Sheet-metal job shops with one laser cutter often load it by crane, with two people guiding the sheet. They need a floor-standing swing-arm loader that takes one sheet from a stack and lays it on the cutter's table without turning it. One operator runs it. The sheets are mild steel, stainless steel and aluminium; they are oiled and often stick together. The delivery includes a stand for the stack, on which every sheet lies aligned on two sides.

The two tables stand parallel. The cutter's is 900 mm high and may stand further along the sheets than the stack. The hall is dusty, at 5 to 35 °C, and works two shifts. Its concrete floor may be drilled.

The maker is a welding and machining shop. Its press brake folds up to 2.5 m, and its mill takes work up to 800 mm long.

| Target | Value |
|---|---|
| Sheet | up to 3,000 x 1,500 mm, 1 to 25 mm thick, 500 kg |
| Grip (after EN 13155) | twice the load; no drop within 5 minutes of a power or air failure |
| Between table centres | 3,000 mm across, up to 1,100 mm lengthwise |
| Stack | up to 80 mm high |
| Time per sheet | 60 s at most |
| Placing | within ±1 mm |
| Height | 3,400 mm at most |
| Plot of the post with its controls | 1,200 x 1,400 mm at most |
| Mass without sheets | 1,500 kg at most |
| Supply | 230 V single phase, 1,400 W; air at 6 bar |
| Volume | 60 a year |
| Build cost | EUR 18,000 at most |

## Design

**The sheet sets the arm's length**

The load is 500 kg, which is a full-size steel sheet about 14 mm thick or a shorter, thicker plate. The arm must move it 3,000 mm sideways and keep its heading. An 1,800 mm arm could do that, swinging 56° each way, but the sheet's rear corner would then pass only 75 mm in front of the column. At 2,400 mm the rear edge stays 550 mm ahead of the swing axis while it passes. Picking at 58.5° on one side and dropping at 23.5° on the other gives 2,400 x (0.853 + 0.399) = 3,003 mm. The cutter's table then stands 950 mm further along. An elbow in the arm would allow other floor plans, but it adds a drive and a joint that sags, so I use one stiff boom.

With sheet and cup frame at 645 kg, the boom's root carries 645 x 9.81 x 2.4 = 15.2 kN m, and nearly 3 more from the boom itself. A welded box 180 wide and 500 deep, with 6 mm chords and 4 mm webs, has a section modulus of about 840 cm³. That gives 22 MPa.

**Carrying 18 kN m up and down**

The boom hangs on a carriage that runs on the column. A slewing ring would need a flat machined seat on the carriage, which is 925 mm high once welded and doesn't fit the mill. Instead, two shelves hold spherical roller bearings with centres 583 mm apart, so each takes about 30 kN. They follow the shelves' tilt, so their seats can be bored before welding. The upper bearing carries the weight, and the lower trunnion slides in its ring.

Four size 45 guide blocks in two pairs, 590 mm apart, pass about 34 kN per pair to the column. This is a 400 x 300 mm box of 5 mm S355 with seven diaphragms. Its plates are 2,830 mm long, too long for the brake, so I weld four flat ones. With the arm straight ahead, 22.5 kN m on 716 cm³ is 31 MPa; turned 40° aside, it puts 39 MPa on one corner. The machine can't stand free, so twelve M20 anchors hold its 900 x 1,000 mm base. Their pull must be checked against the buyer's concrete, whose grade I still have to ask.

The rails need true seats. Sending the column out for milling would cost freight and time on every machine. I cast the seats in steel-filled epoxy, 2 mm thick, against one master, and bed the carriage and the screw's thrust housing in the same way.

I estimate the moving parts at 495 kg, so the lift raises 995 kg, or 9.8 kN. A 40 x 10 ball screw hangs from its upper bearings, so the load keeps it in tension. A 600 W servo gives 1.91 N m. Through a 10:1 reducer and the screw, at 94 and 90 per cent, that makes 10.2 kN at 3 m/min. A belt between motor and screw would be cheaper, but if it broke the brake would hold nothing. The reducer is keyed straight on the screw. There the brake holds 24 N m against the load's 14.

If the ball nut lost its balls, nothing else would hold the arm. So a steel safety nut comes on the screw too, clamped under the ball nut's flange by the same eight screws. Its thread runs in the balls' groove with 0.5 mm of play and carries nothing until the arm sinks on it. Four turns, at least 4 mm wide at the root, then shear at 5 MPa. The screw's stretch alone keeps the blow of that short drop under ten times the load, or 50 MPa, which C45 bears. Lifting the loaded arm on this thread takes over twice the motor's rated torque, at which the control stops the lift. Screw, nuts and thrust bearings are then replaced. At the bottom of the travel the safety nut hangs between the fixed stops, 101 mm above the foot block.

**Turning the arm but not the sheet**

The same servo type turns the boom through a 1000:1 cycloidal reducer, at 18° a second. The loaded arm has about 4,300 kg m². The rated 1,380 N m brings it to speed in 4,300 x 0.314 / 1,380 = 1 s, so the 82° take 5.5 s. A pinion and gear ring would cost less but has play that the long arm multiplies. One arc minute in this reducer is ±0.35 mm at the sheet. Polyurethane buffers catch the arm at 62.5°, beyond the working 60°.

A third servo at the tip could hold the heading, with its own reducer, drive and cables. A tie rod does it with a tube and two rod ends. It joins a 450 mm lever on the carriage to an equal one on the hub, and is as long as the arm. Its effective lever is shortest at the far end of the working swing, at 183 mm, so it never reaches dead centre. This choice does most for the cost aim.

**One sheet at a time**

Magnets are out, because stainless and aluminium are on the list. Twelve flat 140 mm vacuum cups and three 130 mm bellows cups sit on five crossbars. Inside their lips they cover 0.2 m², which at 0.8 bar holds 16 kN, 3.2 times the load. Each flat cup has 40 mm of sprung travel. Shut-off valves close the cups that a small sheet leaves uncovered.

To part oiled sheets, the front bar hangs from rockers. Two air cylinders with 25 mm stroke turn these by 13° and raise the sheet's edge 55 mm. The bar swings freely, so it follows the edge inward as the sheet curls. Sheets over about 2.5 mm curl less and part by their weight. The lift drive's torque shows a double sheet, but a second 1 mm aluminium one adds only 12 kg, which friction can hide. The frame still needs a double-sheet sensor.

The ejector's valve is open without power, and a 5 litre reservoir with a check valve covers an air failure. Before each lift the control allows a loss of 1 mbar in a second. Over five minutes that leaves 0.5 bar, or 10 kN.

**Making sixty a year**

Sixty machines don't pay for casting patterns. Structural plates are laser or plasma cut and welded, S355 in the column's box, carriage and boom, and S235 in base, hub and frame. Frame and table are mostly sawn tube. Trunnions and spindle are turned from 42CrMo4 with ground journals, and their housings from C45. Covers are folded sheet. Guides, screw, reducers, servos, bearings, cups, valves and switchgear are bought.

The cabinet sits on the column's back to save floor. It has no vents, so its walls give off the heat. At 150 W they keep it 12 °C over the hall, so everything inside must bear 47 °C. The carriage's cables and the air hose hang in a conduit loop beside the column. The hose and one signal cable go on down the hollow upper trunnion and along the boom. Hoses reach the frame through the hollow spindle.

The column is anchored first. Then come rail seats, guides, screw and carriage, next the boom with its bearings and swing drive, then the spindle, hub and cup frame, and last the guards, cabinet and stock table. Two fixed stops under the nut bracket carry the arm while the lift motor or reducer is changed.

**Against the brief**

- Sheet and load: to be tested. By estimated masses the weight takes 96 per cent of the lift's rated force, and the guides' friction takes most of the rest. The drive's short peak, 2.5 times the rating, covers the starts. The added cups may take the steady load past the rating, so the motor's heating over a full cycle must be checked.
- Grip: met for full-size sheets, at 3.2 times the load over all cups, and 2 times after five minutes. Missed for a 1,500 x 1,700 x 25 mm plate. It covers nine cups, which together hold 2.0 times its weight at 0.8 bar. But the rear three carry 610 N each and hold only 1.8 times that, or 1.6 at the 0.7 bar alarm. Such plates should stay under about 390 kg. They must also lie centred lengthwise under the hub, not against the end pins. A 1,000 x 2,000 x 25 mm plate against the side pins covers only six cups, which hold 1.7 times its weight. Centred across as well, it would cover three, which can't hold it. The frame needs more flat cups, their number and places worked out so that each holds twice its share at 0.7 bar under any such plate; they add to the lift's load. The end pins must be movable along the table, clear of the cups at every setting, so that short, heavy plates lie centred lengthwise and still aligned on two sides, while thin sheets stay within the peel bar's reach.
- Table centres: met, 3,003 mm across and 950 lengthwise. The cups reach 345 to 1,545 mm, which takes in the cutter's 900.
- Stack: met. Seven pins rise 100 mm above the supports. An 80 mm stack of full-size steel sheets puts 6.9 kN on each joist, about 55 MPa. Plates 1,900 mm long, centred under the hub, rest on only two joists and put 13.3 kN on one, about 105 MPa, which S235 bears.
- Time: about 44 s by calculation, of which 13 s is the loaded lift; to be tested.
- Two shifts: not shown. The life of screw, guides, bearings and welds must be worked out.
- Placing: to be tested. The reducer uses ±0.35 mm, and the rod ends and the boom's spring add to it. At the drop, the tie rod's play counts 4.6 times at the sheet's far corner, so all shares must be summed first.
- Height: met, 3,032 mm over the lid's screws.
- Plot: met, about 940 x 1,160 mm with the cabinet door shut.
- Mass: met by estimate, 1,140 kg by allowances and 1,300 kg summed by piece; to be weighed.
- Supply: met while lift and swing run in turn, as one 600 W motor and the 24 V supply draw about 850 W. Both motors at full output would draw some 1,500 W, so the control must keep those phases apart.
- Cost: not costed; quotes and shop hours must be added up. The tie rod, the shared servo type and the cast seats serve it.

One weak spot remains. Nothing mechanical keeps the lift from driving the cups into the stock table, as the last 130 mm of its travel lie below the sheet supports. The landing switch and the sprung stems guard against that. Before release the lower stops must come up by about 105 mm, within the cups' spring, and a second landing switch must guard the cutter's higher table.

To the buyer: the added cups, the movable end pins, the double-sheet sensor, the raised lower stops and the second landing switch are not yet in the model that follows. All hold up its release; without the first two a heavy plate could fall. The cell also needs a fence, with its gate switch in series with the stop button; please confirm that you supply it.

design.py (build123d, millimetres) builds the pieces and their assembly, and ends with product, the parts list, where each made piece names the folder of its shop programs. Its other words: bodies: what moves as one, the first standing still; joins: how the copies of a body hold; joints: a tree, each at 0 in the pose drawn; stops: copies that meet at the end of a range; loops: pins that close a linkage; couples: gears, screws, belts and cables; springs: their two ends; cables: drawn only; order: each copy with the way it comes from, and how far; show: about six seconds of the product at work; stands: false if it is held, hung or bolted down; mounted: what a wall, door or bench holds; slings: cloth or cord fast to two bodies; yearly: how many are made in a year; spec: the ratings, loads, sizes and flows of such a product; drives: what moves each axis; tools: tool points with their payload; unit: two parts of one bought reducer or screw. Part 1 of 5:

FILE: design.py
"""Swing-arm sheet loader for a laser cutter: 500 kg, sheets of 3000 x 1500, two 600 W servos."""

import math

from build123d import *


# The origin is on the floor under the swing axis. A name in _Z is a height above the floor.

# Axes
REACH = 2400  # swing axis to tip axis
SWING, SWING_LIMIT = 53, 60
PICK_SWING, DROP_SWING = 58.5, -23.5  # over the table and over the cutter, 3000 apart
LIFT_DOWN, LIFT_UP = 850, 350
LEVER, LEVER_ANGLE = 450, 6  # both cranks of the heading parallelogram; turned back, so the rod clears the tip housing at the swing's stop
PEEL_STROKE, STEM_STROKE = 25, 40
BEND_R = 2  # inside the bends of thin sheet
CLEAR = {3: 3.4, 4: 4.5, 5: 5.5, 6: 6.6, 8: 9, 10: 11, 12: 13.5, 16: 17, 20: 20.5}  # clearance holes
CLINCH = {4: (5.4, 7.9), 5: (6.4, 8.7)}  # clinch nuts: hole, body
WASHER_T, WELD_NUT_H = 1.6, 6.5  # M8
LOCK_WASHER = (21.4, 30.7, 3)  # DIN 25201 for M20: bore, outside, thickness
CHOCK_T = 2  # column and carriage are too large for the mill once welded: the seats of guides and screw are cast true on them in steel-filled epoxy

# Base and column
BASE_W, BASE_D, BASE_T, BASE_Y = 900, 1000, 20, 390
ANCHOR_D = 22
ANCHORS = [(x, y) for x in (-400, 400) for y in (-450, -270, 30, 330, 450)] + [(0, -450), (0, 450)]  # for M20
COLUMN_W, COLUMN_D, COLUMN_WALL = 400, 300, 5
FACE_Y, BOX_Y, HEAD_Z = 200, 340, 2850  # front of the guards, front and top of the welded box
REAR_Y, COLUMN_H = BOX_Y + COLUMN_D, HEAD_Z - BASE_T
DIAPHRAGM_ZS = [800 + 300 * k for k in range(7)]  # they take the guide blocks' 34 kN to the side walls
CLEAT_X, CLEAT_ZS, CLEAT_PITCH, CLEAT_OUT = 145, (2260, 2760), 30, 17  # for the lift motor's cables
GUSSET_T, GUSSET_H, GUSSET_X, GUSSET_TOE, GUSSET_HOLE = 10, 550, 178, 20, 120
GUSSET_FOOT, GUSSET_TOP, FRONT_FOOT, FRONT_TOP = 245, 60, 420, 170
SIDE_GUSSET_YS = (215, 590)
APRON_T, APRON_Z = 5, 565
GUARD_T, GUARD_D, GUARD_LIP, GUARD_SCREW_Y = 2, 200, 23, 375
GUARD_Z = BASE_T + GUSSET_H + 2
GUARD_SCREW_ZS = [640 + 545 * k for k in range(5)]
FOOT_SLOT, FOOT_SLOT_YS, FOOT_SLOT_Z = (60, 10), (315, 475), 585  # in guard and column
HEAD_T, HEAD_FRONT_Y, HEAD_REAR_Y, HEAD_HOLE, HEAD_SCREW_HOLE = 15, 253, 720, 50, 8  # wide holes: the thrust housing is set from the ball nut
CROWN_T, CROWN_Y, TOP_Z = 5, 400, 3025
CROWN_H = TOP_Z - HEAD_Z - HEAD_T
LID_T, LID_REAR_Y = 4, 440
LID_SCREWS = [(x, 420) for x in (-140, 0, 140)]

# Lift guides, size 45
RAIL_X, RAIL_Z, RAIL_L, RAIL_PITCH, RAIL_HOLES = 130, 730, 1940, 105, 19
RAIL_H, RAIL_SINK = 38, 17
RAIL_HALF = [(22.5, 0), (22.5, 10), (17, 16), (17, 22), (22.5, 28), (22.5, 33), (18, RAIL_H)]
RAIL_SCREWS = [(0, RAIL_PITCH * (k - RAIL_HOLES // 2)) for k in range(RAIL_HOLES)]
BED_W, BED_T, CHOCK_LIP = 60, 16, 5  # both rails' seats, with a shoulder on each side, are cast at once against one master, flat and parallel within 0.03
BLOCK_W, BLOCK_L, BLOCK_FACE_L, BLOCK_H, BLOCK_PITCH, BLOCK_TAP = 86, 139, 97, 70, 60, 17  # HGH45CA, tapped M12
RAIL_Y = BOX_Y - BED_T - CHOCK_T
BLOCK_Y = RAIL_Y - BLOCK_H

# Lift drive
SCREW_Y, SCREW_D, SCREW_LEAD = 295, 40, 10
NUT_Z, NUT_D, NUT_FLANGE_T, NUT_PCD = 2285, 63, 14, 78  # DIN 69051 flange
NUT_ANGLES, NUT_SEAT, NUT_SCREW_DEPTH = (15, 45, 135, 165, 195, 225, 315, 345), NUT_D + 0.2, 24
SAFETY_NUT_D, SAFETY_NUT_T, SAFETY_NUT_L = 60, 15, 40  # hub, flange and whole length; it takes the arm if the balls fail
BRACKET_W, BRACKET_D, BRACKET_H = 150, 84, 60
BRACKET_SCREWS = [(x, z) for x in (-58, 58) for z in (15, 45)]
FOOT_BLOCK_W, FOOT_BLOCK_D, FOOT_BLOCK_T, FOOT_BORE = 150, 76, 30, 44
FOOT_RACE_D, FOOT_SEAT, FOOT_SEAT_DEPTH = 52, 51.97, 15  # bearing NU205 C3 in N7; its rings slide as the screw grows
FOOT_JOURNAL_D = 25.01  # m5: the inner ring has no ribs, and hangs on the screw's end by its fit
BUFFER_X, BUFFER_H, BUFFER_DEPTH = 62, 30, 18
LOW_STOP_Z = NUT_Z - LIFT_DOWN - BUFFER_H
HIGH_STOP_Z = NUT_Z + BRACKET_H + LIFT_UP + BUFFER_H
STOP_W, STOP_D, STOP_L = 25, 60, HEAD_Z - HIGH_STOP_Z  # the lower two carry the arm while motor or reducer is changed
STOP_MIDDLE, FOOT_Z = BOX_Y - SCREW_Y - STOP_D / 2, LOW_STOP_Z - STOP_L
THRUST_D, THRUST_H, THRUST_SEAT, THRUST_PAIR, THRUST_PCD, THRUST_BORE = 98, 43, 62, 32, 80, 54  # two bearings 7206
THRUST_CAP_T, THRUST_SPIGOT = 25, 3
HOUSING_Z = HEAD_Z + HEAD_T + CHOCK_T
THRUST_Z = HOUSING_Z + THRUST_H - THRUST_SPIGOT
SCREW_NUT = (30, 49, 44, 20)  # KMT 6: thread, outside, face, width
# The reducer's hollow shaft is keyed on the screw, so only steel lies between the load and the motor's brake: 24 N m against 14
ANGLE_Z, ANGLE_RISE, ANGLE_REACH, ANGLE_FLANGE_T, LIFT_RATIO = HOUSING_Z + THRUST_H + THRUST_CAP_T, 48, 170, 10, 10
ANGLE_SCREWS = [(x, y) for x in (-12, 12) for y in (-41, 41)]
STUB_Z, STUB_D, STUB_L, STUB_KEY, STUB_KEY_L = THRUST_Z + SCREW_NUT[3] + 3, 22, 64, 6, 50  # key DIN 6885
MOTOR_WINDOW, GUARD_SHIFT = 68, 28  # the right guard is pushed back, and then drawn off over the motor
SERVO_W, SERVO_L, SERVO_PILOT, SERVO_PCD, SERVO_SHAFT, SERVO_FLANGE_T = 60, 175, 50, 70, 14, 8
SERVO_TORQUE, SERVO_RPM = 1.91, 3000

# Carriage
CARRIAGE_W, CARRIAGE_T, CARRIAGE_Z, CARRIAGE_TOP_Z = 350, 15, 1570, 2495
PLATE_Y = BLOCK_Y - CHOCK_T - CARRIAGE_T
SHELF_T, SHELF_W, LOW_SHELF_Z, HIGH_SHELF_Z, SHELF_R = 20, 340, 1645, 2235, 110
BLOCK_ZS = (LOW_SHELF_Z + SHELF_T / 2, HIGH_SHELF_Z + SHELF_T / 2)
RIB_T, RIB_D, KNEE_X, KNEE_L = 10, 110, 70, 150
ARM_END_R, ARM_ROOT_R = 35, 60
HOOD_T, HOOD_TOP_Z, HOOD_FRONT, HOOD_NOSE, HOOD_CHEEK = 2, 2350, 178, 95, 100
HOOD_SCREW_YS, GROMMET_HOLE = (-60, 130), 40
HOOD_SLOT, HOOD_STRIP_W, HOOD_STRIP_SCREWS = 186, 118, [(106, 50), (106, 120)]  # with both strips off, the hood slides off the reducer
FLAG_Z, FLAG_OUT = 2225, 8  # lug that the lift switches read
LIFT_SWITCH_D, LIFT_SWITCH_ZS = 18, (FLAG_Z - LIFT_DOWN, FLAG_Z + LIFT_UP)
BELLOWS_W, BELLOWS_D, LOW_PLEATS, HIGH_PLEATS = 344, 42, 33, 25  # at most 57 a fold when drawn out
TAB_X, TAB_H, TAB_T, PLEAT_T = 130, 24, 2, 2
JOINT_FOLD, JOINT_T = 22, 6  # a frame joins the lower bellows' two lengths
LOOP_X, LOOP_Z, LOOP_YS, LOOP_T, LOOP_HOLE, LOOP_DROP = 260, 2400, (180, 480), 6, 50, 620  # cable loop

# Swing bearings. Sealed spherical rollers bear 30 kN each and follow 0.5 degrees of tilt, so their seats are machined before welding.
# The boom hangs in the upper one, and its lower trunnion slides 6 each way in the other: nothing is shimmed or preloaded.
HIGH_BEARING, LOW_BEARING = (120, 180, 46, 168), (60, 110, 34, 100)  # 23024 and 22212: bore, outside, width, race
CARTRIDGE_D, CARTRIDGE_L, CARTRIDGE_RIM, CARTRIDGE_T, CARTRIDGE_PCD, CARTRIDGE_SEAT, CARTRIDGE_BORE = 145, 26, 190, 12, 168, 8, 100
HIGH_CARTRIDGE_D, HIGH_CARTRIDGE_RIM, HIGH_CARTRIDGE_PCD, HIGH_CARTRIDGE_LIP = 200, 240, 220, 7
FLANGE_D, FLANGE_T, FLANGE_PCD, FLANGE_SINK_D, FLANGE_SINK = 140, 20, 112, 20, 12.5
PILOT_D, PILOT_L, TRUNNION_END = 80, 8, 7  # the journal stands so far out of the lower bearing
HIGH_PILOT_D, HIGH_PCD, COLLAR_D, TRUNNION_BORE, RING_PLAY = 56, 92, 132, 40, 0.2  # eight M16 12.9 grip with 6300 N m
PAD_D, PAD_T, LOW_PAD_OUT, HIGH_PAD_OUT = 160, 14, 2, 14  # the pads' turned faces stand out through the chords

# Tip bearings: two 32014
CONE_D, RACE_D, CONE_W, LAND_D, SEAL_W, CABLE_BORE = 70, 110, 25, 80, 10, 32
JOURNAL_D, SLIP_D, SEAT_D = CONE_D + 0.03, CONE_D - 0.02, RACE_D - 0.03  # n6, g6 under the cone that is set, and N7
SPINDLE_NUT = (65, 95, 88, 28)  # KMT 13: thread, outside, face, width; the face covers the cone's back
SPINDLE_Z, SPINDLE_PILOT, TIP_BEARING_ZS = 1665, 60, (1700, 1830)

# Swing drive. The reducer rides on the upper trunnion; two screws in a fork hold its torque arm without play.
# Its one arc minute is 0.35 each way at the sheet. The loaded arm's 4300 kg m2 are 29 times the inertia of rotor and input stage.
DRIVE_Z, DRIVE_T, DRIVE_R, DRIVE_SINK_D, DRIVE_SINK = 2277, 36, 165, 26, 21
GEARBOX_D, GEARBOX_BODY, GEARBOX_PILOT, GEARBOX_SPIGOT, GEARBOX_PCD, GEARBOX_FLANGE_T, SWING_RATIO = 220, 180, 170, 4, 200, 12, 1000
GEARBOX_Z, GEARBOX_RISE, GEARBOX_REACH, GEARBOX_H, GEARBOX_TAP = DRIVE_Z + DRIVE_T, 72, 190, 107, 28
FORK_Z, FORK_T, FORK_W, FORK_SLOT, TORQUE_ARM_W, TORQUE_ARM_R = 2360, 25, 130, 50, 40, 185
# At full speed the loaded arm holds 210 J. The brake alone stops it in 5 degrees, and so does a buffer alone: 12 of squeeze, 39 kN.
SWITCH_OVERRUN, STOP_OVERRUN = 0.5, 2.5  # degrees past the range
STOP_X, STOP_FACE_Y, SWITCH_X, SWITCH_L = 130, 55, 152, 40
SWING_BUFFER_D, SWING_BUFFER_L, STOP_BLOCK_W, STOP_BLOCK_H, STOP_BLOCK_L = 50, 40, 35, 60, 120

# Boom and tip housing
BOOM_W, BOOM_Z, BOOM_TOP_Z, CHORD_T, WEB_T, ROOT_LIP = 180, 1700, 2200, 6, 4, 8
WEB_H = BOOM_TOP_Z - BOOM_Z - 2 * CHORD_T
BULKHEAD_XS = (130, 760, 1400)
TIP_W, TIP_REAR, TIP_NOSE, TIP_BROW, TIP_KNEE_Z, TIP_TOP_Z = 380, 370, 200, 55, 1790, 2280
FLOOR_T, WALL_T, COVER_T = 12, 8, 2
FLOOR_Z = BOOM_Z + FLOOR_T
BOOM_L = REACH - TIP_REAR
TIP_RIB_W, TIP_RIB_T, TIP_RIB_SNIPE = 40, 12, 8  # backs the tip wall in line with the top chord, and carries the chord's pull to both sides
TIE_W, TIE_T, TIE_XS, COVER_SCREW_Y = 30, 8, (-335, 10), 140
TANK_AT, TANK_EARS, EJECTOR_AT, EJECTOR_EARS = (-225, 100), 85, (-205, -125), 105
ISLAND_AT, ISLAND_EARS, VACUUM_VALVE_AT, VACUUM_VALVE_EARS = (-250, -30), 60, (85, 145), 42

# Tie rod
ROD_Z, ROD_D, ROD_WALL, ROD_BALL_W, PLUG_FROM, PLUG_HEAD, PLUG_L = 1690, 40, 3, 25, 53, 10, 35
ROD_L = REACH - 2 * (PLUG_FROM + PLUG_HEAD)
SPACER_H = ROD_Z - ROD_BALL_W / 2 - SPINDLE_Z

# Cup frame, about the tip axis
CUP_Z, CUP_PITCH, CUP_D, BELLOWS_CUP_D = 1195, 500, 140, 130
BAR, BAR_WALL, BAR_L, BAR_Z, BAR_YS = 50, 2.5, 1100, 1390, (-750, -220, 700, 1455)
PLUG_T = 3
BEAM_X, BEAM_W, BEAM_H, BEAM_WALL, BEAM_FRONT, BEAM_REAR = 245, 50, 80, 3, -1010, 1490
SEAT_L, SEAT_T = 130, 8
STRAP_Y, STRAP_L, STRAP_T = 400, 100, 4  # round each beam, behind the hub
BEAM_Z = BAR_Z + BAR / 2 + SEAT_T
HUB_Z = BEAM_Z + BEAM_H
HUB_W, HUB_D, HUB_T, HUB_HOLE = 540, 500, 12, 160
HUB_SLOT_L, HUB_SLOT_W = 75, 20  # behind the middle cup's valve, for its hose at the top of the stem's stroke
DRUM_D, DRUM_WALL, CRANK_R, CRANK_T = 280, 5, 165, 15
DRUM_H = SPINDLE_Z - CRANK_T - HUB_Z - HUB_T
HOSE_HOLE_Z, DRUM_GRIP = 95, 6.5  # the hoses leave the drum through a grommet
DRUM_HOLE_Z = HUB_Z + HUB_T + HOSE_HOLE_Z
HUB_RIB_T, HUB_RIB_H = 8, 55
LUG_W, LUG_L, LUG_T, LUG_Y, LUG_PITCH = 50, 100, 12, 195, 56
LUG_X = BEAM_X - BEAM_W / 2 - LUG_W / 2
MANIFOLD_Y, MANIFOLD_L, MANIFOLD_W, MANIFOLD_H, GALLERY_Y = 200, 160, 50, 30, -8
MANIFOLD_PORTS = [(x, GALLERY_Y) for x in (-50, -25, 0, 25, 50)]
MANIFOLD_SCREWS = [(-65, 15), (65, 15)]

# Sprung cup holders
CLAMP_W, CLAMP_T, CLAMP_PLAY, CLAMP_GAP, CLAMP_TAIL, CLAMP_SCREW_L = 45, 4, 0.8, 2, 22, 20
SLEEVE_D, SLEEVE_Z, SLEEVE_TOP_Z, SLEEVE_BORE, SPRING_TOP_Z = 24, 1298, 1435, 18, 1420
STEM_Y = BAR / 2 + SLEEVE_D / 2
CUP_TOP_Z = SLEEVE_Z - STEM_STROKE
STEM_D, STEM_BORE, PEEL_STEM_BORE, SPRING_Z, PORT_L = 12, 6, 7, 1335, 14
SPRING_D, SPRING_WIRE, SPRING_COILS, SPRING_FREE = 16.5, 1.6, 18, 100
LANDING_GAP, LANDING_Z, LANDING_TAB_T = 12, SLEEVE_TOP_Z + 13, 6  # a switch above the sleeve reads the middle valve's hexagon, and loses it and the stem's nut in the first half of the stroke

# Peel bar. It hangs freely from the rockers' eyes, so its cups rise 55 and follow the sheet's edge inward as it curls.
# The 700 N that the cylinders have to spare curl sheet to 2.5 all the way; thicker sheet is lifted less, and parts by its weight.
PEEL_Y, PEEL_Z, PEEL_VALVE_Z = -1170, 1333, 1400
PEEL_BUSH_D, PEEL_BUSH_WALL = 25, 2  # the stems clamp these and not the hollow bar
PIVOT_Y, PIVOT_Z, CYLINDER_Y, CYLINDER_Z = -910, 1445, -840, 1550
CYLINDER_L, CYLINDER_BORE, PISTON_ROD = CYLINDER_Y - PEEL_Y, 50, 20
UPRIGHT_W, UPRIGHT_T, UPRIGHT_Z, UPRIGHT_STEP_Z, UPRIGHT_TOP_Z, UPRIGHT_NECK = 62, 8, 1318, 1508, 1545, 40
ROCKER_T, ROCKER_GAP, EYE_R, PIN_D, BOSS_D, BUSH_D = 5, 52, 22, 16, 25, 18
PIN_GRIP = ROCKER_GAP + 2 * ROCKER_T
POST_T = (PIN_GRIP - BEAM_W) / 2
CHEEK_GAP, HANG_BACK, HANG_OUT = 41, 15, 3  # degrees: the uprights meet the rockers' front edges, and their shoulders the rockers' noses
TUBE_AT, TUBE_D, TUBE_WALL, HEEL_Z = (-1040, 1400), 30, 2.5, 1385  # one tube joins all four rockers

# Stock table
TABLE_X, TABLE_Y, TABLE_W, TABLE_L, TABLE_Z = 2005, -1050, 1530, 3210, 415
FRAME, FRAME_WALL, FOOT_W, FOOT_T, JOIST_W = 100, 3, 160, 10, 50
JOIST_YS = (-1200, -400, 400, 1200)
PEG_D, PEG_H, PEG_PLATE, PEG_PLATE_T, PEG_OUT = 25, 150, 80, 12, 10
PEG_STUD_L, PEG_TAP, TOMMY_D, TOMMY_Z = 35, 34, 6, 135  # stud M12, and a cross hole to tighten it by
END_PEGS, SIDE_PEGS = (-505, 0, 505), (-1245, -415, 415, 1245)
STRIP_T, STRIP_GAP = 6, 8
DECK_W, DECK_L, DECK_T, DECK_Y, DECK_STUD_X = 1350, 2980, 1.5, -25, 640
BEARER, BEARER_L = 60, 1200
END_STOP_T, END_STOP_H, END_STOP_Z = 6, 165, 355
SHEET_W, SHEET_L, SHEET_T = 1500, 3000, 4
SHEET_Z = TABLE_Z + DECK_T + BEARER

# Control cabinet, about the middle of its back
CABINET_W, CABINET_H, CABINET_D, CABINET_T, CABINET_LIP, CABINET_Z = 660, 1100, 300, 1.5, 28, 1400
CABINET_STUDS = [(x, y) for x in (-140, 140) for y in (-460, 460)]
CORNER_SCREWS, BLANKING_AT = [(x, y) for x in (-215, 215) for y in (-480, 480)], (110, 220)  # the second lies in the near wall: height, and depth from the back
# The cabinet is shut against dust: its 2.3 m2 of wall give off 150 W at 12 degrees over the room
DOOR_GAP, DOOR_FLANGE, DOOR_RELIEF, GASKET_IN, GASKET_W, GASKET_H = 11, 10.5, 4, 4, 14, 15  # the gasket is drawn free; the latches squeeze it by 4
HINGE_OUT, HINGE_D, HINGE_L, HINGE_YS, DOOR_OPEN = 17, 14, 40, (-400, 400), 120
LATCHES = [(-285, y) for y in (-300, 300)]
PANEL_W, PANEL_H, PANEL_T = 560, 1000, 2
PANEL_Z = CABINET_T + SPACER_H + PANEL_T
DRIVE_ATS, DRIVE_EARS, RESISTOR_ATS, RESISTOR_EARS = [(-200, 300), (-90, 300)], 92, [(160, 300), (60, 300)], 90
BOARD_AT, BOARD_W, BOARD_H, BOARD_R, BOARD_T, BOARD_LIFT = (190, -110), 130, 80, 2, 1.6, 8
CHANNELS = {name: (20 * k - 50, -25) for k, name in enumerate(("brake 1", "brake 2", "ejector", "peel", "landed", "release"))}
BOARD_PLUGS = {"supply": (-44, 26), "inputs": (28, 26), **CHANNELS}
BOARD_SCREWS = [(x, y) for x in (-60, 0, 60) for y in (-35, 35)]
RAIL_UNITS = {"controller": (150, 90, 80), "safety relay": (48, 100, 110), "power supply": (55, 125, 110), "breaker": (36, 85, 70), "contactor": (45, 80, 85), "terminals": (100, 60, 45)}
DIN_L, DIN_YS, DIN_SCREW_X, DIN_H = 400, (20, -240), 185, 7.5
FILTER_AT, FILTER_EARS = (240, -240), 52
SCREEN_AT, SCREEN_CUT, STOP_BUTTON_AT, MAIN_SWITCH_AT, ALARM_AT = (0, 120), (192, 138), (-50, -60), (-50, -200), (40, -60)  # on the side wall
PANEL_EARTH_AT, DOOR_EARTH_AT, FLOOR_EARTH_AT, EARTH_LUG_L, EARTH_LUG_T = (40, -380), (200, -380), (-40, 150), 22, 1
ROOF_GLANDS = [(x, y) for y in (60, 100) for x in (165, 195, 225, 255, 285)]
FLOOR_GLANDS = [(-200, 60), (-150, 60)]
REGULATOR_AT, REGULATOR_SCREWS = (-30, 380), [(-32, 42), (32, 42)]
SHUT_OFF_L = 40  # the lockable valve at the regulator's inlet


def ring(pcd, count, start=0):
    """Points on a bolt circle."""
    return [polar(pcd / 2, start + 360 * k / count) for k in range(count)]


def polar(radius, angle):
    return radius * math.cos(math.radians(angle)), radius * math.sin(math.radians(angle))


def shifted(points, x, y):
    return [(px + x, py + y) for px, py in points]


def ears(at, half):
    """The two screws of a unit, along x."""
    return shifted([(-half, 0), (half, 0)], *at)


def lugs(at, half):
    """The two screws of a unit, along y."""
    return shifted([(0, -half), (0, half)], *at)


def spots(points, z=0.0):
    return [Pos(x, y, z) for x, y in points]


# Ways to face: a piece's z points that way, and its y up
FRONT = Rot(90, 0, 0)
BACK, RIGHT, LEFT = (Rot(0, 0, angle) * FRONT for angle in (180, 90, -90))
DOWN = Rot(180, 0, 0)
ON_BASE = (Align.CENTER, Align.CENTER, Align.MIN)
UNDER = (Align.CENTER, Align.CENTER, Align.MAX)

LEVER_AT = polar(LEVER, LEVER_ANGLE)
FLANGE_SCREWS = ring(FLANGE_PCD, 8, 22.5)
CARTRIDGE_SCREWS = ring(CARTRIDGE_PCD, 8, 22.5)
THRUST_SCREWS = ring(THRUST_PCD, 4, 45)
SERVO_SCREWS = ring(SERVO_PCD, 4, 45)
HIGH_SCREWS = ring(HIGH_PCD, 8, 22.5)
HIGH_CARTRIDGE_SCREWS = ring(HIGH_CARTRIDGE_PCD, 8, 22.5)
GEARBOX_SCREWS = [point for start in (-12, 0, 12) for point in ring(GEARBOX_PCD, 4, start)]
NUT_SCREWS = [polar(NUT_PCD / 2, angle) for angle in NUT_ANGLES]
BUFFERS, FOOT_SCREWS = ears((0, 0), BUFFER_X), ears((0, STOP_MIDDLE), BUFFER_X)
BLOCK_SCREWS = [(x, y) for x in (-BLOCK_PITCH / 2, BLOCK_PITCH / 2) for y in (-BLOCK_PITCH / 2, BLOCK_PITCH / 2)]
BLOCKS = [(x, z) for x in (-RAIL_X, RAIL_X) for z in BLOCK_ZS]
CARRIAGE_SCREWS = [point for x, z in BLOCKS for point in shifted(BLOCK_SCREWS, x, z)]
TAB_SCREWS = [(x, z) for z in (CARRIAGE_Z + TAB_H / 2, CARRIAGE_TOP_Z - TAB_H / 2) for x in (-TAB_X, TAB_X)]
SWING_SWITCHES = [(side * x, y) for x, y in [polar(math.hypot(SWITCH_X, STOP_FACE_Y), math.degrees(math.atan2(STOP_FACE_Y, SWITCH_X)) - STOP_OVERRUN + SWITCH_OVERRUN)] for side in (1, -1)]
HOOD_PLAN = [(-SHELF_W / 2, PLATE_Y), (-SHELF_W / 2, -HOOD_CHEEK), (-HOOD_NOSE, -HOOD_FRONT), (HOOD_NOSE, -HOOD_FRONT), (SHELF_W / 2, -HOOD_CHEEK), (SHELF_W / 2, PLATE_Y)]
TIP_PROFILE = [(TIP_NOSE, BOOM_Z), (TIP_NOSE, TIP_KNEE_Z), (TIP_BROW, TIP_TOP_Z), (-TIP_REAR, TIP_TOP_Z)]
UNIT_SCREWS = ears(TANK_AT, TANK_EARS) + ears(EJECTOR_AT, EJECTOR_EARS) + ears(ISLAND_AT, ISLAND_EARS) + ears(VACUUM_VALVE_AT, VACUUM_VALVE_EARS)
HUB_SCREWS = [point for x in (-LUG_X, LUG_X) for y in (-LUG_Y, LUG_Y) for point in lugs((x, y), LUG_PITCH / 2)]
DECK_STUDS = [point for y in JOIST_YS for point in ears((0, y), DECK_STUD_X)]
CUP_XS = (-CUP_PITCH, 0, CUP_PITCH)
STEMS = [(x, y + STEM_Y) for y in BAR_YS for x in CUP_XS]
PEEL_STEMS = [(x, PEEL_Y) for x in CUP_XS]
PANEL_UNIT_SCREWS = [point for ats, half in ((DRIVE_ATS, DRIVE_EARS), (RESISTOR_ATS, RESISTOR_EARS), ([FILTER_AT], FILTER_EARS)) for at in ats for point in lugs(at, half)]
DIN_SCREWS = [point for y in DIN_YS for point in ears((0, y), DIN_SCREW_X)]


# Features that many pieces share

def holes(d, points):
    """Round holes in the sketch that is open."""
    with Locations(*points):
        Circle(d / 2, mode=Mode.SUBTRACT)


def drill(d, depth, places):
    """Holes in the part that is open, down the -z of each place."""
    with Locations(*places):
        Cylinder(d / 2, depth, align=UNDER, mode=Mode.SUBTRACT)


def block(length, width, height, *places):
    """Boxes that stand on the places, in the part that is open."""
    with Locations(*places):
        Box(length, width, height, align=ON_BASE)


def boss(d, height, *places):
    """Cylinders that stand on the places, in the part that is open."""
    with Locations(*places):
        Cylinder(d / 2, height, align=ON_BASE)


def half_section(outside, bore=None):
    """The sketch to revolve about z, from (diameter, z) lists that both rise."""
    bore = bore or [(0, outside[0][1]), (0, outside[-1][1])]
    with BuildSketch(Plane.XZ) as sketch:
        Polygon(*[(d / 2, z) for d, z in outside + bore[::-1]], align=None)
    return sketch.sketch


def box_section(width, height, wall, plane=Plane.XY):
    """A rectangular hollow section with an outer radius of twice its wall."""
    with BuildSketch(plane) as sketch:
        RectangleRounded(width, height, 2 * wall)
        RectangleRounded(width - 2 * wall, height - 2 * wall, wall, mode=Mode.SUBTRACT)
    return sketch.sketch


def inset(points, by):
    """An open line moved to its left."""
    lefts = [(Vector(b) - Vector(a)).normalized().rotate(Axis.Z, 90) for a, b in zip(points, points[1:])]
    moved = [Vector(p) + (a + b) * (by / (1 + a.dot(b))) for p, a, b in zip(points, lefts[:1] + lefts, lefts + lefts[-1:])]
    return [(p.X, p.Y) for p in moved]


def bent_section(outside, t, radius, plane=Plane.XY):
    """The section of a folded sheet whose outer line turns left at each corner."""
    inside = inset(outside, t)
    with BuildSketch(plane) as sketch:
        with BuildLine():
            FilletPolyline(*outside, radius=radius + t)
            FilletPolyline(*inside, radius=radius)
            Line(outside[0], inside[0])
            Line(outside[-1], inside[-1])
        make_face()
    return sketch.sketch


def taper(r0, r1, length):
    """An arm along x from a circle at the origin to a smaller one."""
    angle = math.degrees(math.acos((r0 - r1) / length))
    (x0, y0), (x1, y1) = polar(r0, angle), polar(r1, angle)
    with BuildSketch() as sketch:
        Polygon((x0, -y0), (length + x1, -y1), (length + x1, y1), (x0, y0), align=None)
        with Locations((length, 0)):
            Circle(r1)
    return sketch.sketch


# Base and column

def make_base_plate():
    with BuildPart() as part:
        with BuildSketch():
            RectangleRounded(BASE_W, BASE_D, 10)
            holes(ANCHOR_D, ANCHORS)
            with Locations((0, BOX_Y + COLUMN_D / 2 - BASE_Y)):
                RectangleRounded(COLUMN_W - 80, COLUMN_D - 80, 40, mode=Mode.SUBTRACT)  # vents the column
        extrude(amount=BASE_T)
    return part.part


def make_column_face():
    with BuildPart() as part:
        with BuildSketch():
            Rectangle(COLUMN_W - 2 * COLUMN_WALL, COLUMN_H, align=(Align.CENTER, Align.MIN))
        extrude(amount=COLUMN_WALL)
    return part.part


def make_column_side():
    with BuildPart() as part:
        with BuildSketch():
            Rectangle(COLUMN_D, COLUMN_H, align=Align.MIN)
            holes(5, [(GUARD_SCREW_Y - BOX_Y, z - BASE_T) for z in GUARD_SCREW_ZS])
            with Locations((FOOT_SLOT_YS[1] - BOX_Y, FOOT_SLOT_Z - BASE_T)):
                SlotOverall(*FOOT_SLOT, mode=Mode.SUBTRACT)
        extrude(amount=COLUMN_WALL)
    return part.part


def make_column_diaphragm():
    with BuildPart() as part:
        with BuildSketch() as sketch:
            Rectangle(COLUMN_W - 2 * COLUMN_WALL, COLUMN_D - 2 * COLUMN_WALL)
            chamfer(sketch.vertices(), 12)
            SlotOverall(260, 170, mode=Mode.SUBTRACT)
        extrude(amount=COLUMN_WALL)
    return part.part


def make_cable_cleat():
    with BuildPart() as part:
        block(2 * CLEAT_PITCH, 30, 2 * CLEAT_OUT - 4, (0, 0, 0))
        for side, d in ((1, 8), (-1, 6)):
            drill(d, 30, [Pos(side * CLEAT_PITCH / 2, -15, CLEAT_OUT) * FRONT])
    return part.part


def gusset(foot, top, hole_x):
    with BuildPart() as part:
        with BuildSketch():
            Polygon((0, 0), (foot, 0), (foot, GUSSET_TOE), (top, GUSSET_H), (0, GUSSET_H), align=None)
            holes(GUSSET_HOLE, [(hole_x, 115)])
        extrude(amount=GUSSET_T)
    return part.part


def make_front_gusset():
    return gusset(FRONT_FOOT, FRONT_TOP, 280)


def make_side_gusset():
    return gusset(GUSSET_FOOT, GUSSET_TOP, 100)


def make_apron():
    with BuildPart() as part:
        with BuildSketch():
            Rectangle(2 * GUSSET_X, APRON_Z - BASE_T, align=(Align.CENTER, Align.MIN))
            holes(5, ears((0, APRON_Z - BASE_T - TAB_H / 2), TAB_X))
        extrude(amount=APRON_T)
    return part.part


def make_rail_bed():
    with BuildPart() as part:
        with BuildSketch():
            Rectangle(BED_W, RAIL_L)
            holes(12, RAIL_SCREWS)
        extrude(amount=BED_T)
    return part.part


def make_rail_chock():
    with BuildPart() as part:
        block(BED_W, RAIL_L, CHOCK_T + CHOCK_LIP, (0, 0, -CHOCK_T))
        Box(2 * RAIL_HALF[0][0], RAIL_L, CHOCK_LIP, align=ON_BASE, mode=Mode.SUBTRACT)
        drill(14, CHOCK_T, spots(RAIL_SCREWS))
    return part.part


def chock(width, length, screws):
    with BuildPart() as part:
        with BuildSketch():
            Rectangle(width, length)
            holes(CLEAR[12], screws)
        extrude(amount=CHOCK_T)
    return part.part


def make_block_chock():
    return chock(BLOCK_W, BLOCK_FACE_L, BLOCK_SCREWS)


def make_bracket_chock():
    return chock(BRACKET_W, BRACKET_H, shifted(BRACKET_SCREWS, 0, -BRACKET_H / 2))


def make_thrust_chock():
    with BuildPart() as part:
        with BuildSketch():
            Circle(THRUST_D / 2)
            with Locations((0, HEAD_FRONT_Y - SCREW_Y)):
                Rectangle(THRUST_D, THRUST_D, align=(Align.CENTER, Align.MAX), mode=Mode.SUBTRACT)
            holes(THRUST_BORE, [(0, 0)])
            holes(HEAD_SCREW_HOLE, THRUST_SCREWS)
        extrude(amount=CHOCK_T)
    return part.part


def make_head_plate():
    with BuildPart() as part:
        with BuildSketch():
            with Locations((0, HEAD_FRONT_Y - SCREW_Y)):
                Rectangle(COLUMN_W, HEAD_REAR_Y - HEAD_FRONT_Y, align=(Align.CENTER, Align.MIN))
            holes(HEAD_HOLE, [(0, 0)])
            holes(HEAD_SCREW_HOLE, THRUST_SCREWS)
        extrude(amount=HEAD_T)
    return part.part


CROWN_SECTION = [(COLUMN_W / 2, -CROWN_H), (COLUMN_W / 2, 0), (-COLUMN_W / 2, 0), (-COLUMN_W / 2, -CROWN_H)]
CROWN_R = 8


def make_head_cover():
    with BuildPart() as part:
        extrude(bent_section(CROWN_SECTION, CROWN_T, CROWN_R, Plane.XZ), HEAD_REAR_Y - CROWN_Y, dir=(0, 1, 0))
        drill(5, CROWN_T, spots(shifted(LID_SCREWS, 0, -CROWN_Y)))
    return part.part


def make_head_back():
    with BuildPart() as part:
        with BuildSketch() as sketch:
            Rectangle(COLUMN_W - 2 * CROWN_T, CROWN_H - CROWN_T, align=(Align.CENTER, Align.MIN))
            fillet(sketch.vertices().group_by(Axis.Y)[-1], CROWN_R + 1)
        extrude(amount=APRON_T)
    return part.part


def make_column_lid():
    with BuildPart() as part:
        with BuildSketch():
            with Locations((0, (LID_REAR_Y - FACE_Y) / 2)):
                RectangleRounded(COLUMN_W + 2 * GUARD_T, LID_REAR_Y - FACE_Y, 4)
            holes(CLEAR[5], shifted(LID_SCREWS, 0, -FACE_Y) + ears((0, BELLOWS_D / 2), TAB_X))
        extrude(amount=LID_T)
    return part.part


GUARD_SECTION = [(0, GUARD_D), (0, 0), (GUARD_LIP, 0)]


def make_left_guard():
    with BuildPart() as part:
        extrude(bent_section(GUARD_SECTION, GUARD_T, BEND_R), TOP_Z - GUARD_Z, dir=(0, 0, 1))
        drill(CLEAR[6], GUARD_T, [Pos(0, GUARD_SCREW_Y - FACE_Y, z - GUARD_Z) * LEFT for z in GUARD_SCREW_ZS])
        with BuildSketch(Plane.YZ):
            with Locations((FOOT_SLOT_YS[0] - FACE_Y, FOOT_SLOT_Z - GUARD_Z)):
                SlotOverall(*FOOT_SLOT)
        extrude(amount=GUARD_T, mode=Mode.SUBTRACT)
    return part.part


def make_right_guard():
    with BuildPart() as part:
        add(make_left_guard())
        mirror(about=Plane.YZ, mode=Mode.REPLACE)
        drill(LIFT_SWITCH_D + 0.5, GUARD_T, [Pos(0, PLATE_Y + CARRIAGE_T / 2 - FACE_Y, z - GUARD_Z) * RIGHT for z in LIFT_SWITCH_ZS])
        with BuildSketch(Plane.YZ):
            with Locations((SCREW_Y - FACE_Y - GUARD_SHIFT / 2, ANGLE_Z + ANGLE_RISE - GUARD_Z)):
                RectangleRounded(MOTOR_WINDOW + GUARD_SHIFT, MOTOR_WINDOW, 3)
        extrude(amount=-GUARD_T, mode=Mode.SUBTRACT)
    return part.part


def make_loop_bracket():
    with BuildPart() as part:
        with BuildSketch() as sketch:
            with Locations((COLUMN_W / 2 - LOOP_X, 0)):
                Rectangle(LOOP_X - COLUMN_W / 2 + 45, 90, align=(Align.MIN, Align.CENTER))
            fillet(sketch.vertices().group_by(Axis.X)[-1], 20)
            holes(LOOP_HOLE, [(0, 0)])
        extrude(amount=LOOP_T)
    return part.part


def pleats(height, count):
    """The zigzag of a way cover, from the back of its first fold to the back of its last."""
    front = [(BELLOWS_D - PLEAT_T if k % 2 == 0 else 0, height * k / (2 * count)) for k in range(2 * count + 1)]
    with BuildSketch(Plane.YZ) as sketch:
        Polygon(*[(y + PLEAT_T, z) for y, z in front], *front[::-1], align=None)
    return sketch.sketch


def make_lower_bellows():
    height, tab_y = CARRIAGE_Z - APRON_Z, PLATE_Y - FACE_Y - TAB_T / 2
    with BuildPart() as part:
        with Locations((0, 0, TAB_T)):
            add(extrude(pleats(height - 2 * TAB_T, LOW_PLEATS), BELLOWS_W / 2, both=True, mode=Mode.PRIVATE))
        block(BELLOWS_W, BELLOWS_D, TAB_T, (0, BELLOWS_D / 2, 0), (0, BELLOWS_D / 2, height - TAB_T))
        block(BELLOWS_W, BELLOWS_D + 2, JOINT_T, (0, BELLOWS_D / 2 - 1, TAB_T + (height - 2 * TAB_T) * (JOINT_FOLD + 0.5) / LOW_PLEATS - JOINT_T / 2))
        block(BELLOWS_W, TAB_T, TAB_H, (0, tab_y, -TAB_H))
        block(40, TAB_T, TAB_H, (-TAB_X, tab_y, height), (TAB_X, tab_y, height))
        drill(CLEAR[5], TAB_T, [Pos(x, tab_y - TAB_T / 2, z) * FRONT for x in (-TAB_X, TAB_X) for z in (-TAB_H / 2, height + TAB_H / 2)])
    return part.part


def make_upper_bellows():
    height, tab_y, frame_t = TOP_Z - CARRIAGE_TOP_Z, PLATE_Y - FACE_Y - TAB_T / 2, 6
    with BuildPart() as part:
        with Locations((0, 0, TAB_T)):
            add(extrude(pleats(height - TAB_T - frame_t, HIGH_PLEATS), BELLOWS_W / 2, both=True, mode=Mode.PRIVATE))
        block(BELLOWS_W, BELLOWS_D, TAB_T, (0, BELLOWS_D / 2, 0))
        block(BELLOWS_W, BELLOWS_D, frame_t, (0, BELLOWS_D / 2, height - frame_t))
        block(40, TAB_T, TAB_H, (-TAB_X, tab_y, -TAB_H), (TAB_X, tab_y, -TAB_H))
        drill(CLEAR[5], TAB_T, [Pos(x, tab_y - TAB_T / 2, -TAB_H / 2) * FRONT for x in (-TAB_X, TAB_X)])
        drill(5, frame_t, spots(ears((0, BELLOWS_D / 2), TAB_X), height))
    return part.part


# Lift guides and drive

def rail_section(play=0.0):
    with BuildSketch(Plane.XZ) as sketch:
        Polygon(*RAIL_HALF, *[(-x, z) for x, z in RAIL_HALF[::-1]], align=None)
        if play:
            offset(amount=play, kind=Kind.INTERSECTION)
    return sketch.sketch


def make_guide_rail():
    with BuildPart() as part:
        extrude(rail_section(), RAIL_L / 2, both=True)
        drill(14, RAIL_H, spots(RAIL_SCREWS, RAIL_H))
        drill(20, RAIL_SINK, spots(RAIL_SCREWS, RAIL_H))
    return part.part


def make_guide_block():
    with BuildPart() as part:
        block(BLOCK_W, BLOCK_FACE_L, BLOCK_H - 10, (0, 0, 10))
        block(BLOCK_W - 3, BLOCK_L, BLOCK_H - 12, (0, 0, 10))  # end caps with wipers
        boss(8, 10, Pos(0, BLOCK_L / 2, 56) * BACK)  # grease nipple
        extrude(rail_section(0.03), BLOCK_L, both=True, mode=Mode.SUBTRACT)
        drill(12, BLOCK_TAP, spots(BLOCK_SCREWS, BLOCK_H))
    return part.part


def make_ball_screw():
    seat, foot, top = THRUST_Z - THRUST_PAIR, FOOT_Z, STUB_Z + STUB_L
    with BuildPart() as part:
        revolve(half_section([(24, foot - 15), (FOOT_JOURNAL_D, foot - 14.5), (FOOT_JOURNAL_D, foot), (31, foot), (31, foot + 6), (SCREW_D, foot + 10), (SCREW_D, seat), (30, seat),
                              (30, STUB_Z), (STUB_D, STUB_Z), (STUB_D, top - 1), (STUB_D - 2, top)]))
        block(5, STUB_KEY, STUB_KEY_L, (STUB_D / 2, 0, top - 4 - STUB_KEY_L))  # key
    return part.part


def make_ball_nut():
    with BuildPart() as part:
        with BuildSketch():
            Circle(46.5)
            Rectangle(100, 70, mode=Mode.INTERSECT)
            holes(CLEAR[8], NUT_SCREWS)
        extrude(amount=-NUT_FLANGE_T)
        Cylinder(NUT_D / 2 - 0.02, 78, align=ON_BASE)
        drill(SCREW_D + 0.06, 100, [Pos(0, 0, 80)])
    return part.part


def make_safety_nut():
    """It hangs under the ball nut's flange; its thread runs in the balls' groove with 0.5 of play."""
    with BuildPart() as part:
        with BuildSketch():
            Circle(46.5)
            Rectangle(100, 70, mode=Mode.INTERSECT)
            holes(CLEAR[8], NUT_SCREWS)
        extrude(amount=-SAFETY_NUT_T)
        boss(SAFETY_NUT_D, SAFETY_NUT_L, DOWN)
        drill(SCREW_D + 0.5, SAFETY_NUT_L, [Pos()])
    return part.part


def make_nut_bracket():
    front = BLOCK_Y - SCREW_Y
    with BuildPart() as part:
        block(BRACKET_W, BRACKET_D, BRACKET_H, (0, front + BRACKET_D / 2, 0))
        drill(NUT_SEAT, BRACKET_H, [DOWN])
        drill(8, NUT_SCREW_DEPTH, [place * DOWN for place in spots(NUT_SCREWS)])
        drill(12, 32, [Pos(x, front, z) * FRONT for x, z in BRACKET_SCREWS])
    return part.part


def make_lift_stop():
    with BuildPart() as part:
        block(STOP_W, STOP_D, STOP_L, (0, STOP_MIDDLE, -STOP_L))
        drill(6, BUFFER_DEPTH, [Pos()])
        drill(8, NUT_SCREW_DEPTH, [Pos(0, STOP_MIDDLE, -STOP_L) * DOWN])
    return part.part


def make_foot_block():
    with BuildPart() as part:
        block(FOOT_BLOCK_W, FOOT_BLOCK_D, FOOT_BLOCK_T, (0, 0, -FOOT_BLOCK_T))
        drill(FOOT_BORE, FOOT_BLOCK_T, [Pos()])
        drill(FOOT_SEAT, FOOT_SEAT_DEPTH, [Pos()])
        drill(CLEAR[10], FOOT_BLOCK_T, spots(FOOT_SCREWS))  # wide, to line it up with the screw
    return part.part


def make_buffer():
    with BuildPart() as part:
        revolve(half_section([(6, -10), (6, 0), (25, 0), (25, BUFFER_H - 6), (20, BUFFER_H)]))
    return part.part


THRUST_HOUSING = [(THRUST_D - 1, 0), (THRUST_D, 0.5), (THRUST_D, THRUST_H - 0.5), (THRUST_D - 1, THRUST_H)]
THRUST_FLOOR = THRUST_H - THRUST_SPIGOT - THRUST_PAIR
THRUST_HOUSING_BORE = [(THRUST_BORE, 0), (THRUST_BORE, THRUST_FLOOR), (THRUST_SEAT, THRUST_FLOOR), (THRUST_SEAT, THRUST_H - 0.5), (THRUST_SEAT + 1, THRUST_H)]
THRUST_CAP = [(THRUST_SEAT - 1.04, -THRUST_SPIGOT), (THRUST_SEAT - 0.04, 0.5 - THRUST_SPIGOT), (THRUST_SEAT - 0.04, 0), (THRUST_D - 1, 0), (THRUST_D, 0.5), (THRUST_D, THRUST_CAP_T - 0.5), (THRUST_D - 1, THRUST_CAP_T)]
THRUST_CAP_BORE = [(THRUST_BORE, -THRUST_SPIGOT), (THRUST_BORE, THRUST_CAP_T - 0.5), (THRUST_BORE + 1, THRUST_CAP_T)]  # centres the reducer


def make_thrust_housing():
    with BuildPart() as part:
        revolve(half_section(THRUST_HOUSING, THRUST_HOUSING_BORE))
        drill(CLEAR[6], THRUST_H, spots(THRUST_SCREWS, THRUST_H))
    return part.part


def make_thrust_cap():
    with BuildPart() as part:
        revolve(half_section(THRUST_CAP, THRUST_CAP_BORE))
        drill(6, THRUST_CAP_T, spots(THRUST_SCREWS + ANGLE_SCREWS, THRUST_CAP_T))
    return part.part


def track(d):
    """The face on which the two rings of the thrust bearing meet."""
    return [(d + 4 * rise, THRUST_PAIR * along) for rise, along in ((0, 0), (0, 0.3), (1, 0.4), (1, 0.6), (0, 0.7), (0, 1))]


def make_thrust_inner_ring():
    with BuildPart() as part:
        revolve(half_section(track(44), [(30, 0), (30, THRUST_PAIR)]))
    return part.part


def make_thrust_outer_ring():
    with BuildPart() as part:
        revolve(half_section([(THRUST_SEAT, 0), (THRUST_SEAT, THRUST_PAIR)], track(44.06)))
    return part.part


def plain_ring(bore, outside, width):
    with BuildPart() as part:
        Cylinder(outside / 2, width, align=ON_BASE)
        drill(bore, width, [DOWN])
    return part.part


def make_foot_inner_ring():
    return plain_ring(25, 31.5, 15)


def make_foot_outer_ring():
    return plain_ring(31.56, FOOT_RACE_D, 15)


def slotted_nut(thread, outside, face, width):
    with BuildPart() as part:
        revolve(half_section([(face, 0), (outside, 2), (outside, width)], [(thread, 0), (thread, width)]))
        with PolarLocations(outside / 2, 4):
            Box(5, 6, width, align=ON_BASE, mode=Mode.SUBTRACT)
    return part.part


def locked_nut(thread, outside, face, width):
    """Three set screws in its back press brass pads on the thread."""
    with BuildPart() as part:
        add(slotted_nut(thread, outside, face, width))
        with BuildSketch(Plane.XY.offset(width)):
            with PolarLocations((thread + outside) / 4, 3, 45):
                RegularPolygon(1.5, 6, major_radius=False)
        extrude(amount=-3, mode=Mode.SUBTRACT)
    return part.part


def make_screw_lock_nut():
    return locked_nut(*SCREW_NUT)


def make_servo_case():
    """Stator, brake and encoder. The flange face is on z = 0, the shaft points to -z."""
    with BuildPart() as part:
        with BuildSketch():
            RectangleRounded(SERVO_W, SERVO_W, 4)
            holes(CLEAR[5], SERVO_SCREWS)
        extrude(amount=SERVO_FLANGE_T)
        with BuildSketch(Plane.XY.offset(SERVO_FLANGE_T)):
            Rectangle(SERVO_W, SERVO_W)
            holes(17, ring(SERVO_PCD + 5, 4, 45))
        extrude(amount=SERVO_L - SERVO_FLANGE_T - 25)
        boss(SERVO_W - 4, 25, (0, 0, SERVO_L - 25))
        boss(SERVO_PILOT - 0.04, 3, DOWN)
        boss(18, 18, Pos(SERVO_W / 2, 0, SERVO_L - 55) * RIGHT, Pos(SERVO_W / 2 - 5, 0, SERVO_L - 13) * RIGHT)  # power and encoder sockets
        revolve(half_section([(SERVO_SHAFT + 0.06, -3), (SERVO_SHAFT + 0.06, 19.95), (32.6, 19.95), (32.6, 100.05), (SERVO_SHAFT + 0.06, 100.05), (SERVO_SHAFT + 0.06, 160.05)]), mode=Mode.SUBTRACT)
    return part.part


def make_servo_rotor():
    with BuildPart() as part:
        revolve(half_section([(SERVO_SHAFT - 1, -30), (SERVO_SHAFT, -29.5), (SERVO_SHAFT, 20), (32, 20), (32, 100), (SERVO_SHAFT, 100), (SERVO_SHAFT, 160)]))
    return part.part


def input_shaft(length, play=0.0):
    """The sketch of a reducer's input, down from its motor face."""
    return half_section([(30 + play, -length - play), (30 + play, -25 - play), (40 + play, -25 - play), (40 + play, -10 + play), (30 + play, -10 + play), (30 + play, -4 + play)])


def reducer_input(length):
    with BuildPart() as part:
        revolve(input_shaft(length))
        drill(SERVO_SHAFT, 32, [Pos()])
    return part.part


def motor_adapter(length):
    """The seat for a servo, as a solid to cut from a reducer's case."""
    with BuildPart() as part:
        revolve(input_shaft(length, 0.06))
        boss(SERVO_PILOT, 4, DOWN)
        boss(5, 14, *[place * DOWN for place in spots(SERVO_SCREWS)])
    return part.part


ANGLE_MOTOR = Pos(ANGLE_REACH, 0, ANGLE_RISE) * RIGHT
BEVEL_D = 60
ANGLE_INPUT_L = ANGLE_REACH - BEVEL_D / 2 - 0.2


def hollow_shaft(play=0.0):
    """The outside of the lift reducer's output, with its bevel wheel."""
    return [(36 + play, -THRUST_SPIGOT), (36 + play, 30 - play), (BEVEL_D + play, 30 - play), (BEVEL_D + play, 66 + play), (36 + play, 66 + play), (36 + play, 76 + play)]


def make_lift_reducer_case():
    with BuildPart() as part:
        boss(THRUST_D, ANGLE_FLANGE_T, (0, 0, 0))
        boss(THRUST_BORE - 0.03, THRUST_SPIGOT, DOWN)
        with BuildSketch(Plane.XY.offset(ANGLE_FLANGE_T)):
            RectangleRounded(80, 70, 10)
        extrude(amount=74)
        with Locations(ANGLE_MOTOR):
            Box(SERVO_W + 4, SERVO_W + 4, ANGLE_REACH - 25, align=UNDER)
            add(motor_adapter(ANGLE_INPUT_L), mode=Mode.SUBTRACT)
        revolve(half_section(hollow_shaft(0.06)), mode=Mode.SUBTRACT)
        drill(CLEAR[6], ANGLE_FLANGE_T, spots(ANGLE_SCREWS, ANGLE_FLANGE_T))
    return part.part


def make_lift_reducer_input():
    return reducer_input(ANGLE_INPUT_L)


def make_lift_reducer_output():
    outside = hollow_shaft()
    with BuildPart() as part:
        revolve(half_section(outside, air_way(outside, STUB_D + 0.02)))
        with Locations((STUB_D / 2, 0, -THRUST_SPIGOT)):
            Box(5.6, STUB_KEY + 0.02, 80, align=ON_BASE, mode=Mode.SUBTRACT)
    return part.part


def make_lift_switch():
    with BuildPart() as part:
        with BuildSketch():
            RegularPolygon(12, 6, major_radius=False)
        extrude(amount=4)
        revolve(half_section([(18, -16), (18, 14), (14, 16), (14, 30)]))
        boss(10, 16, Pos(0, 0, 23) * RIGHT)  # angled plug
    return part.part


def make_switch_nut():
    return hex_nut(18, 24, 4)

# Carriage

def make_carriage_plate():
    height = CARRIAGE_TOP_Z - CARRIAGE_Z
    with BuildPart() as part:
        with BuildSketch():
            Rectangle(CARRIAGE_W, height, align=(Align.CENTER, Align.MIN))
            with Locations((CARRIAGE_W / 2, FLAG_Z - CARRIAGE_Z)):
                Rectangle(2 * FLAG_OUT, 30)
            with Locations((0, sum(BLOCK_ZS) / 2 - CARRIAGE_Z)):
                RectangleRounded(170, 400, 40, mode=Mode.SUBTRACT)
            holes(CLEAR[12], shifted(CARRIAGE_SCREWS + shifted(BRACKET_SCREWS, 0, NUT_Z), 0, -CARRIAGE_Z))
            holes(5, shifted(TAB_SCREWS, 0, -CARRIAGE_Z))
        extrude(amount=CARRIAGE_T)
    return part.part


def make_lower_shelf():
    corner = (SHELF_W / 2, PLATE_Y)
    x, y = polar(SHELF_R, math.degrees(math.atan2(corner[1], corner[0]) - math.acos(SHELF_R / math.hypot(*corner))))
    with BuildPart() as part:
        with BuildSketch():
            Circle(SHELF_R)
            Polygon((x, y), corner, (-corner[0], corner[1]), (-x, y), align=None)
            add(taper(ARM_ROOT_R, ARM_END_R, LEVER), rotation=LEVER_ANGLE)
            holes(CARTRIDGE_D, [(0, 0)])
            holes(8, CARTRIDGE_SCREWS)
            holes(CLEAR[20], [LEVER_AT])
        extrude(amount=SHELF_T)
    return part.part


def make_upper_shelf():
    with BuildPart() as part:
        with BuildSketch() as sketch:
            Polygon(*HOOD_PLAN, align=None)
            fillet(sketch.vertices().filter_by_position(Axis.Y, -HOOD_FRONT, 0), 8)
            holes(HIGH_CARTRIDGE_D, [(0, 0)])
            holes(8, HIGH_CARTRIDGE_SCREWS)
            holes(12, SWING_SWITCHES)
        extrude(amount=SHELF_T)
        drill(5, 14, [Pos(side * SHELF_W / 2, y, SHELF_T / 2) * way for side, way in ((-1, LEFT), (1, RIGHT)) for y in HOOD_SCREW_YS])
    return part.part


RIB_H = HIGH_SHELF_Z - LOW_SHELF_Z - SHELF_T


def make_carriage_rib():
    with BuildPart() as part:
        with BuildSketch():
            Rectangle(RIB_D, RIB_H, align=Align.MIN)
            with Locations((RIB_D / 2 + 5, RIB_H / 2)):
                SlotCenterToCenter(160, 50, rotation=90, mode=Mode.SUBTRACT)  # saves weight
        extrude(amount=RIB_T)
    return part.part


def make_shelf_gusset():
    drop = LOW_SHELF_Z - CARRIAGE_Z - 3
    with BuildPart() as part:
        with BuildSketch():
            Polygon((0, 0), (0, -drop), (15, -drop), (KNEE_L, -10), (KNEE_L, 0), align=None)
        extrude(amount=RIB_T)
    return part.part


def make_stop_block():
    """Along y from the buffer's seat."""
    with BuildPart() as part:
        block(STOP_BLOCK_W, STOP_BLOCK_L, STOP_BLOCK_H, (0, STOP_BLOCK_L / 2, 0))
        drill(10, 28, [Pos(0, 0, DRIVE_Z + DRIVE_T / 2 - HIGH_SHELF_Z - SHELF_T) * FRONT])
    return part.part


def make_torque_fork():
    front, throat = TORQUE_ARM_R - 25, TORQUE_ARM_R + 28
    with BuildPart() as part:
        with BuildSketch() as sketch:
            with Locations((0, front)):
                Rectangle(FORK_W, PLATE_Y - front, align=(Align.CENTER, Align.MIN))
                Rectangle(FORK_SLOT, throat - front, align=(Align.CENTER, Align.MIN), mode=Mode.SUBTRACT)
            fillet(sketch.vertices().filter_by_position(Axis.Y, front, throat), 6)
        extrude(amount=FORK_T)
        drill(12, (FORK_W - FORK_SLOT) / 2, [Pos(side * FORK_W / 2, TORQUE_ARM_R, FORK_T / 2) * way for side, way in ((-1, LEFT), (1, RIGHT))])
    return part.part
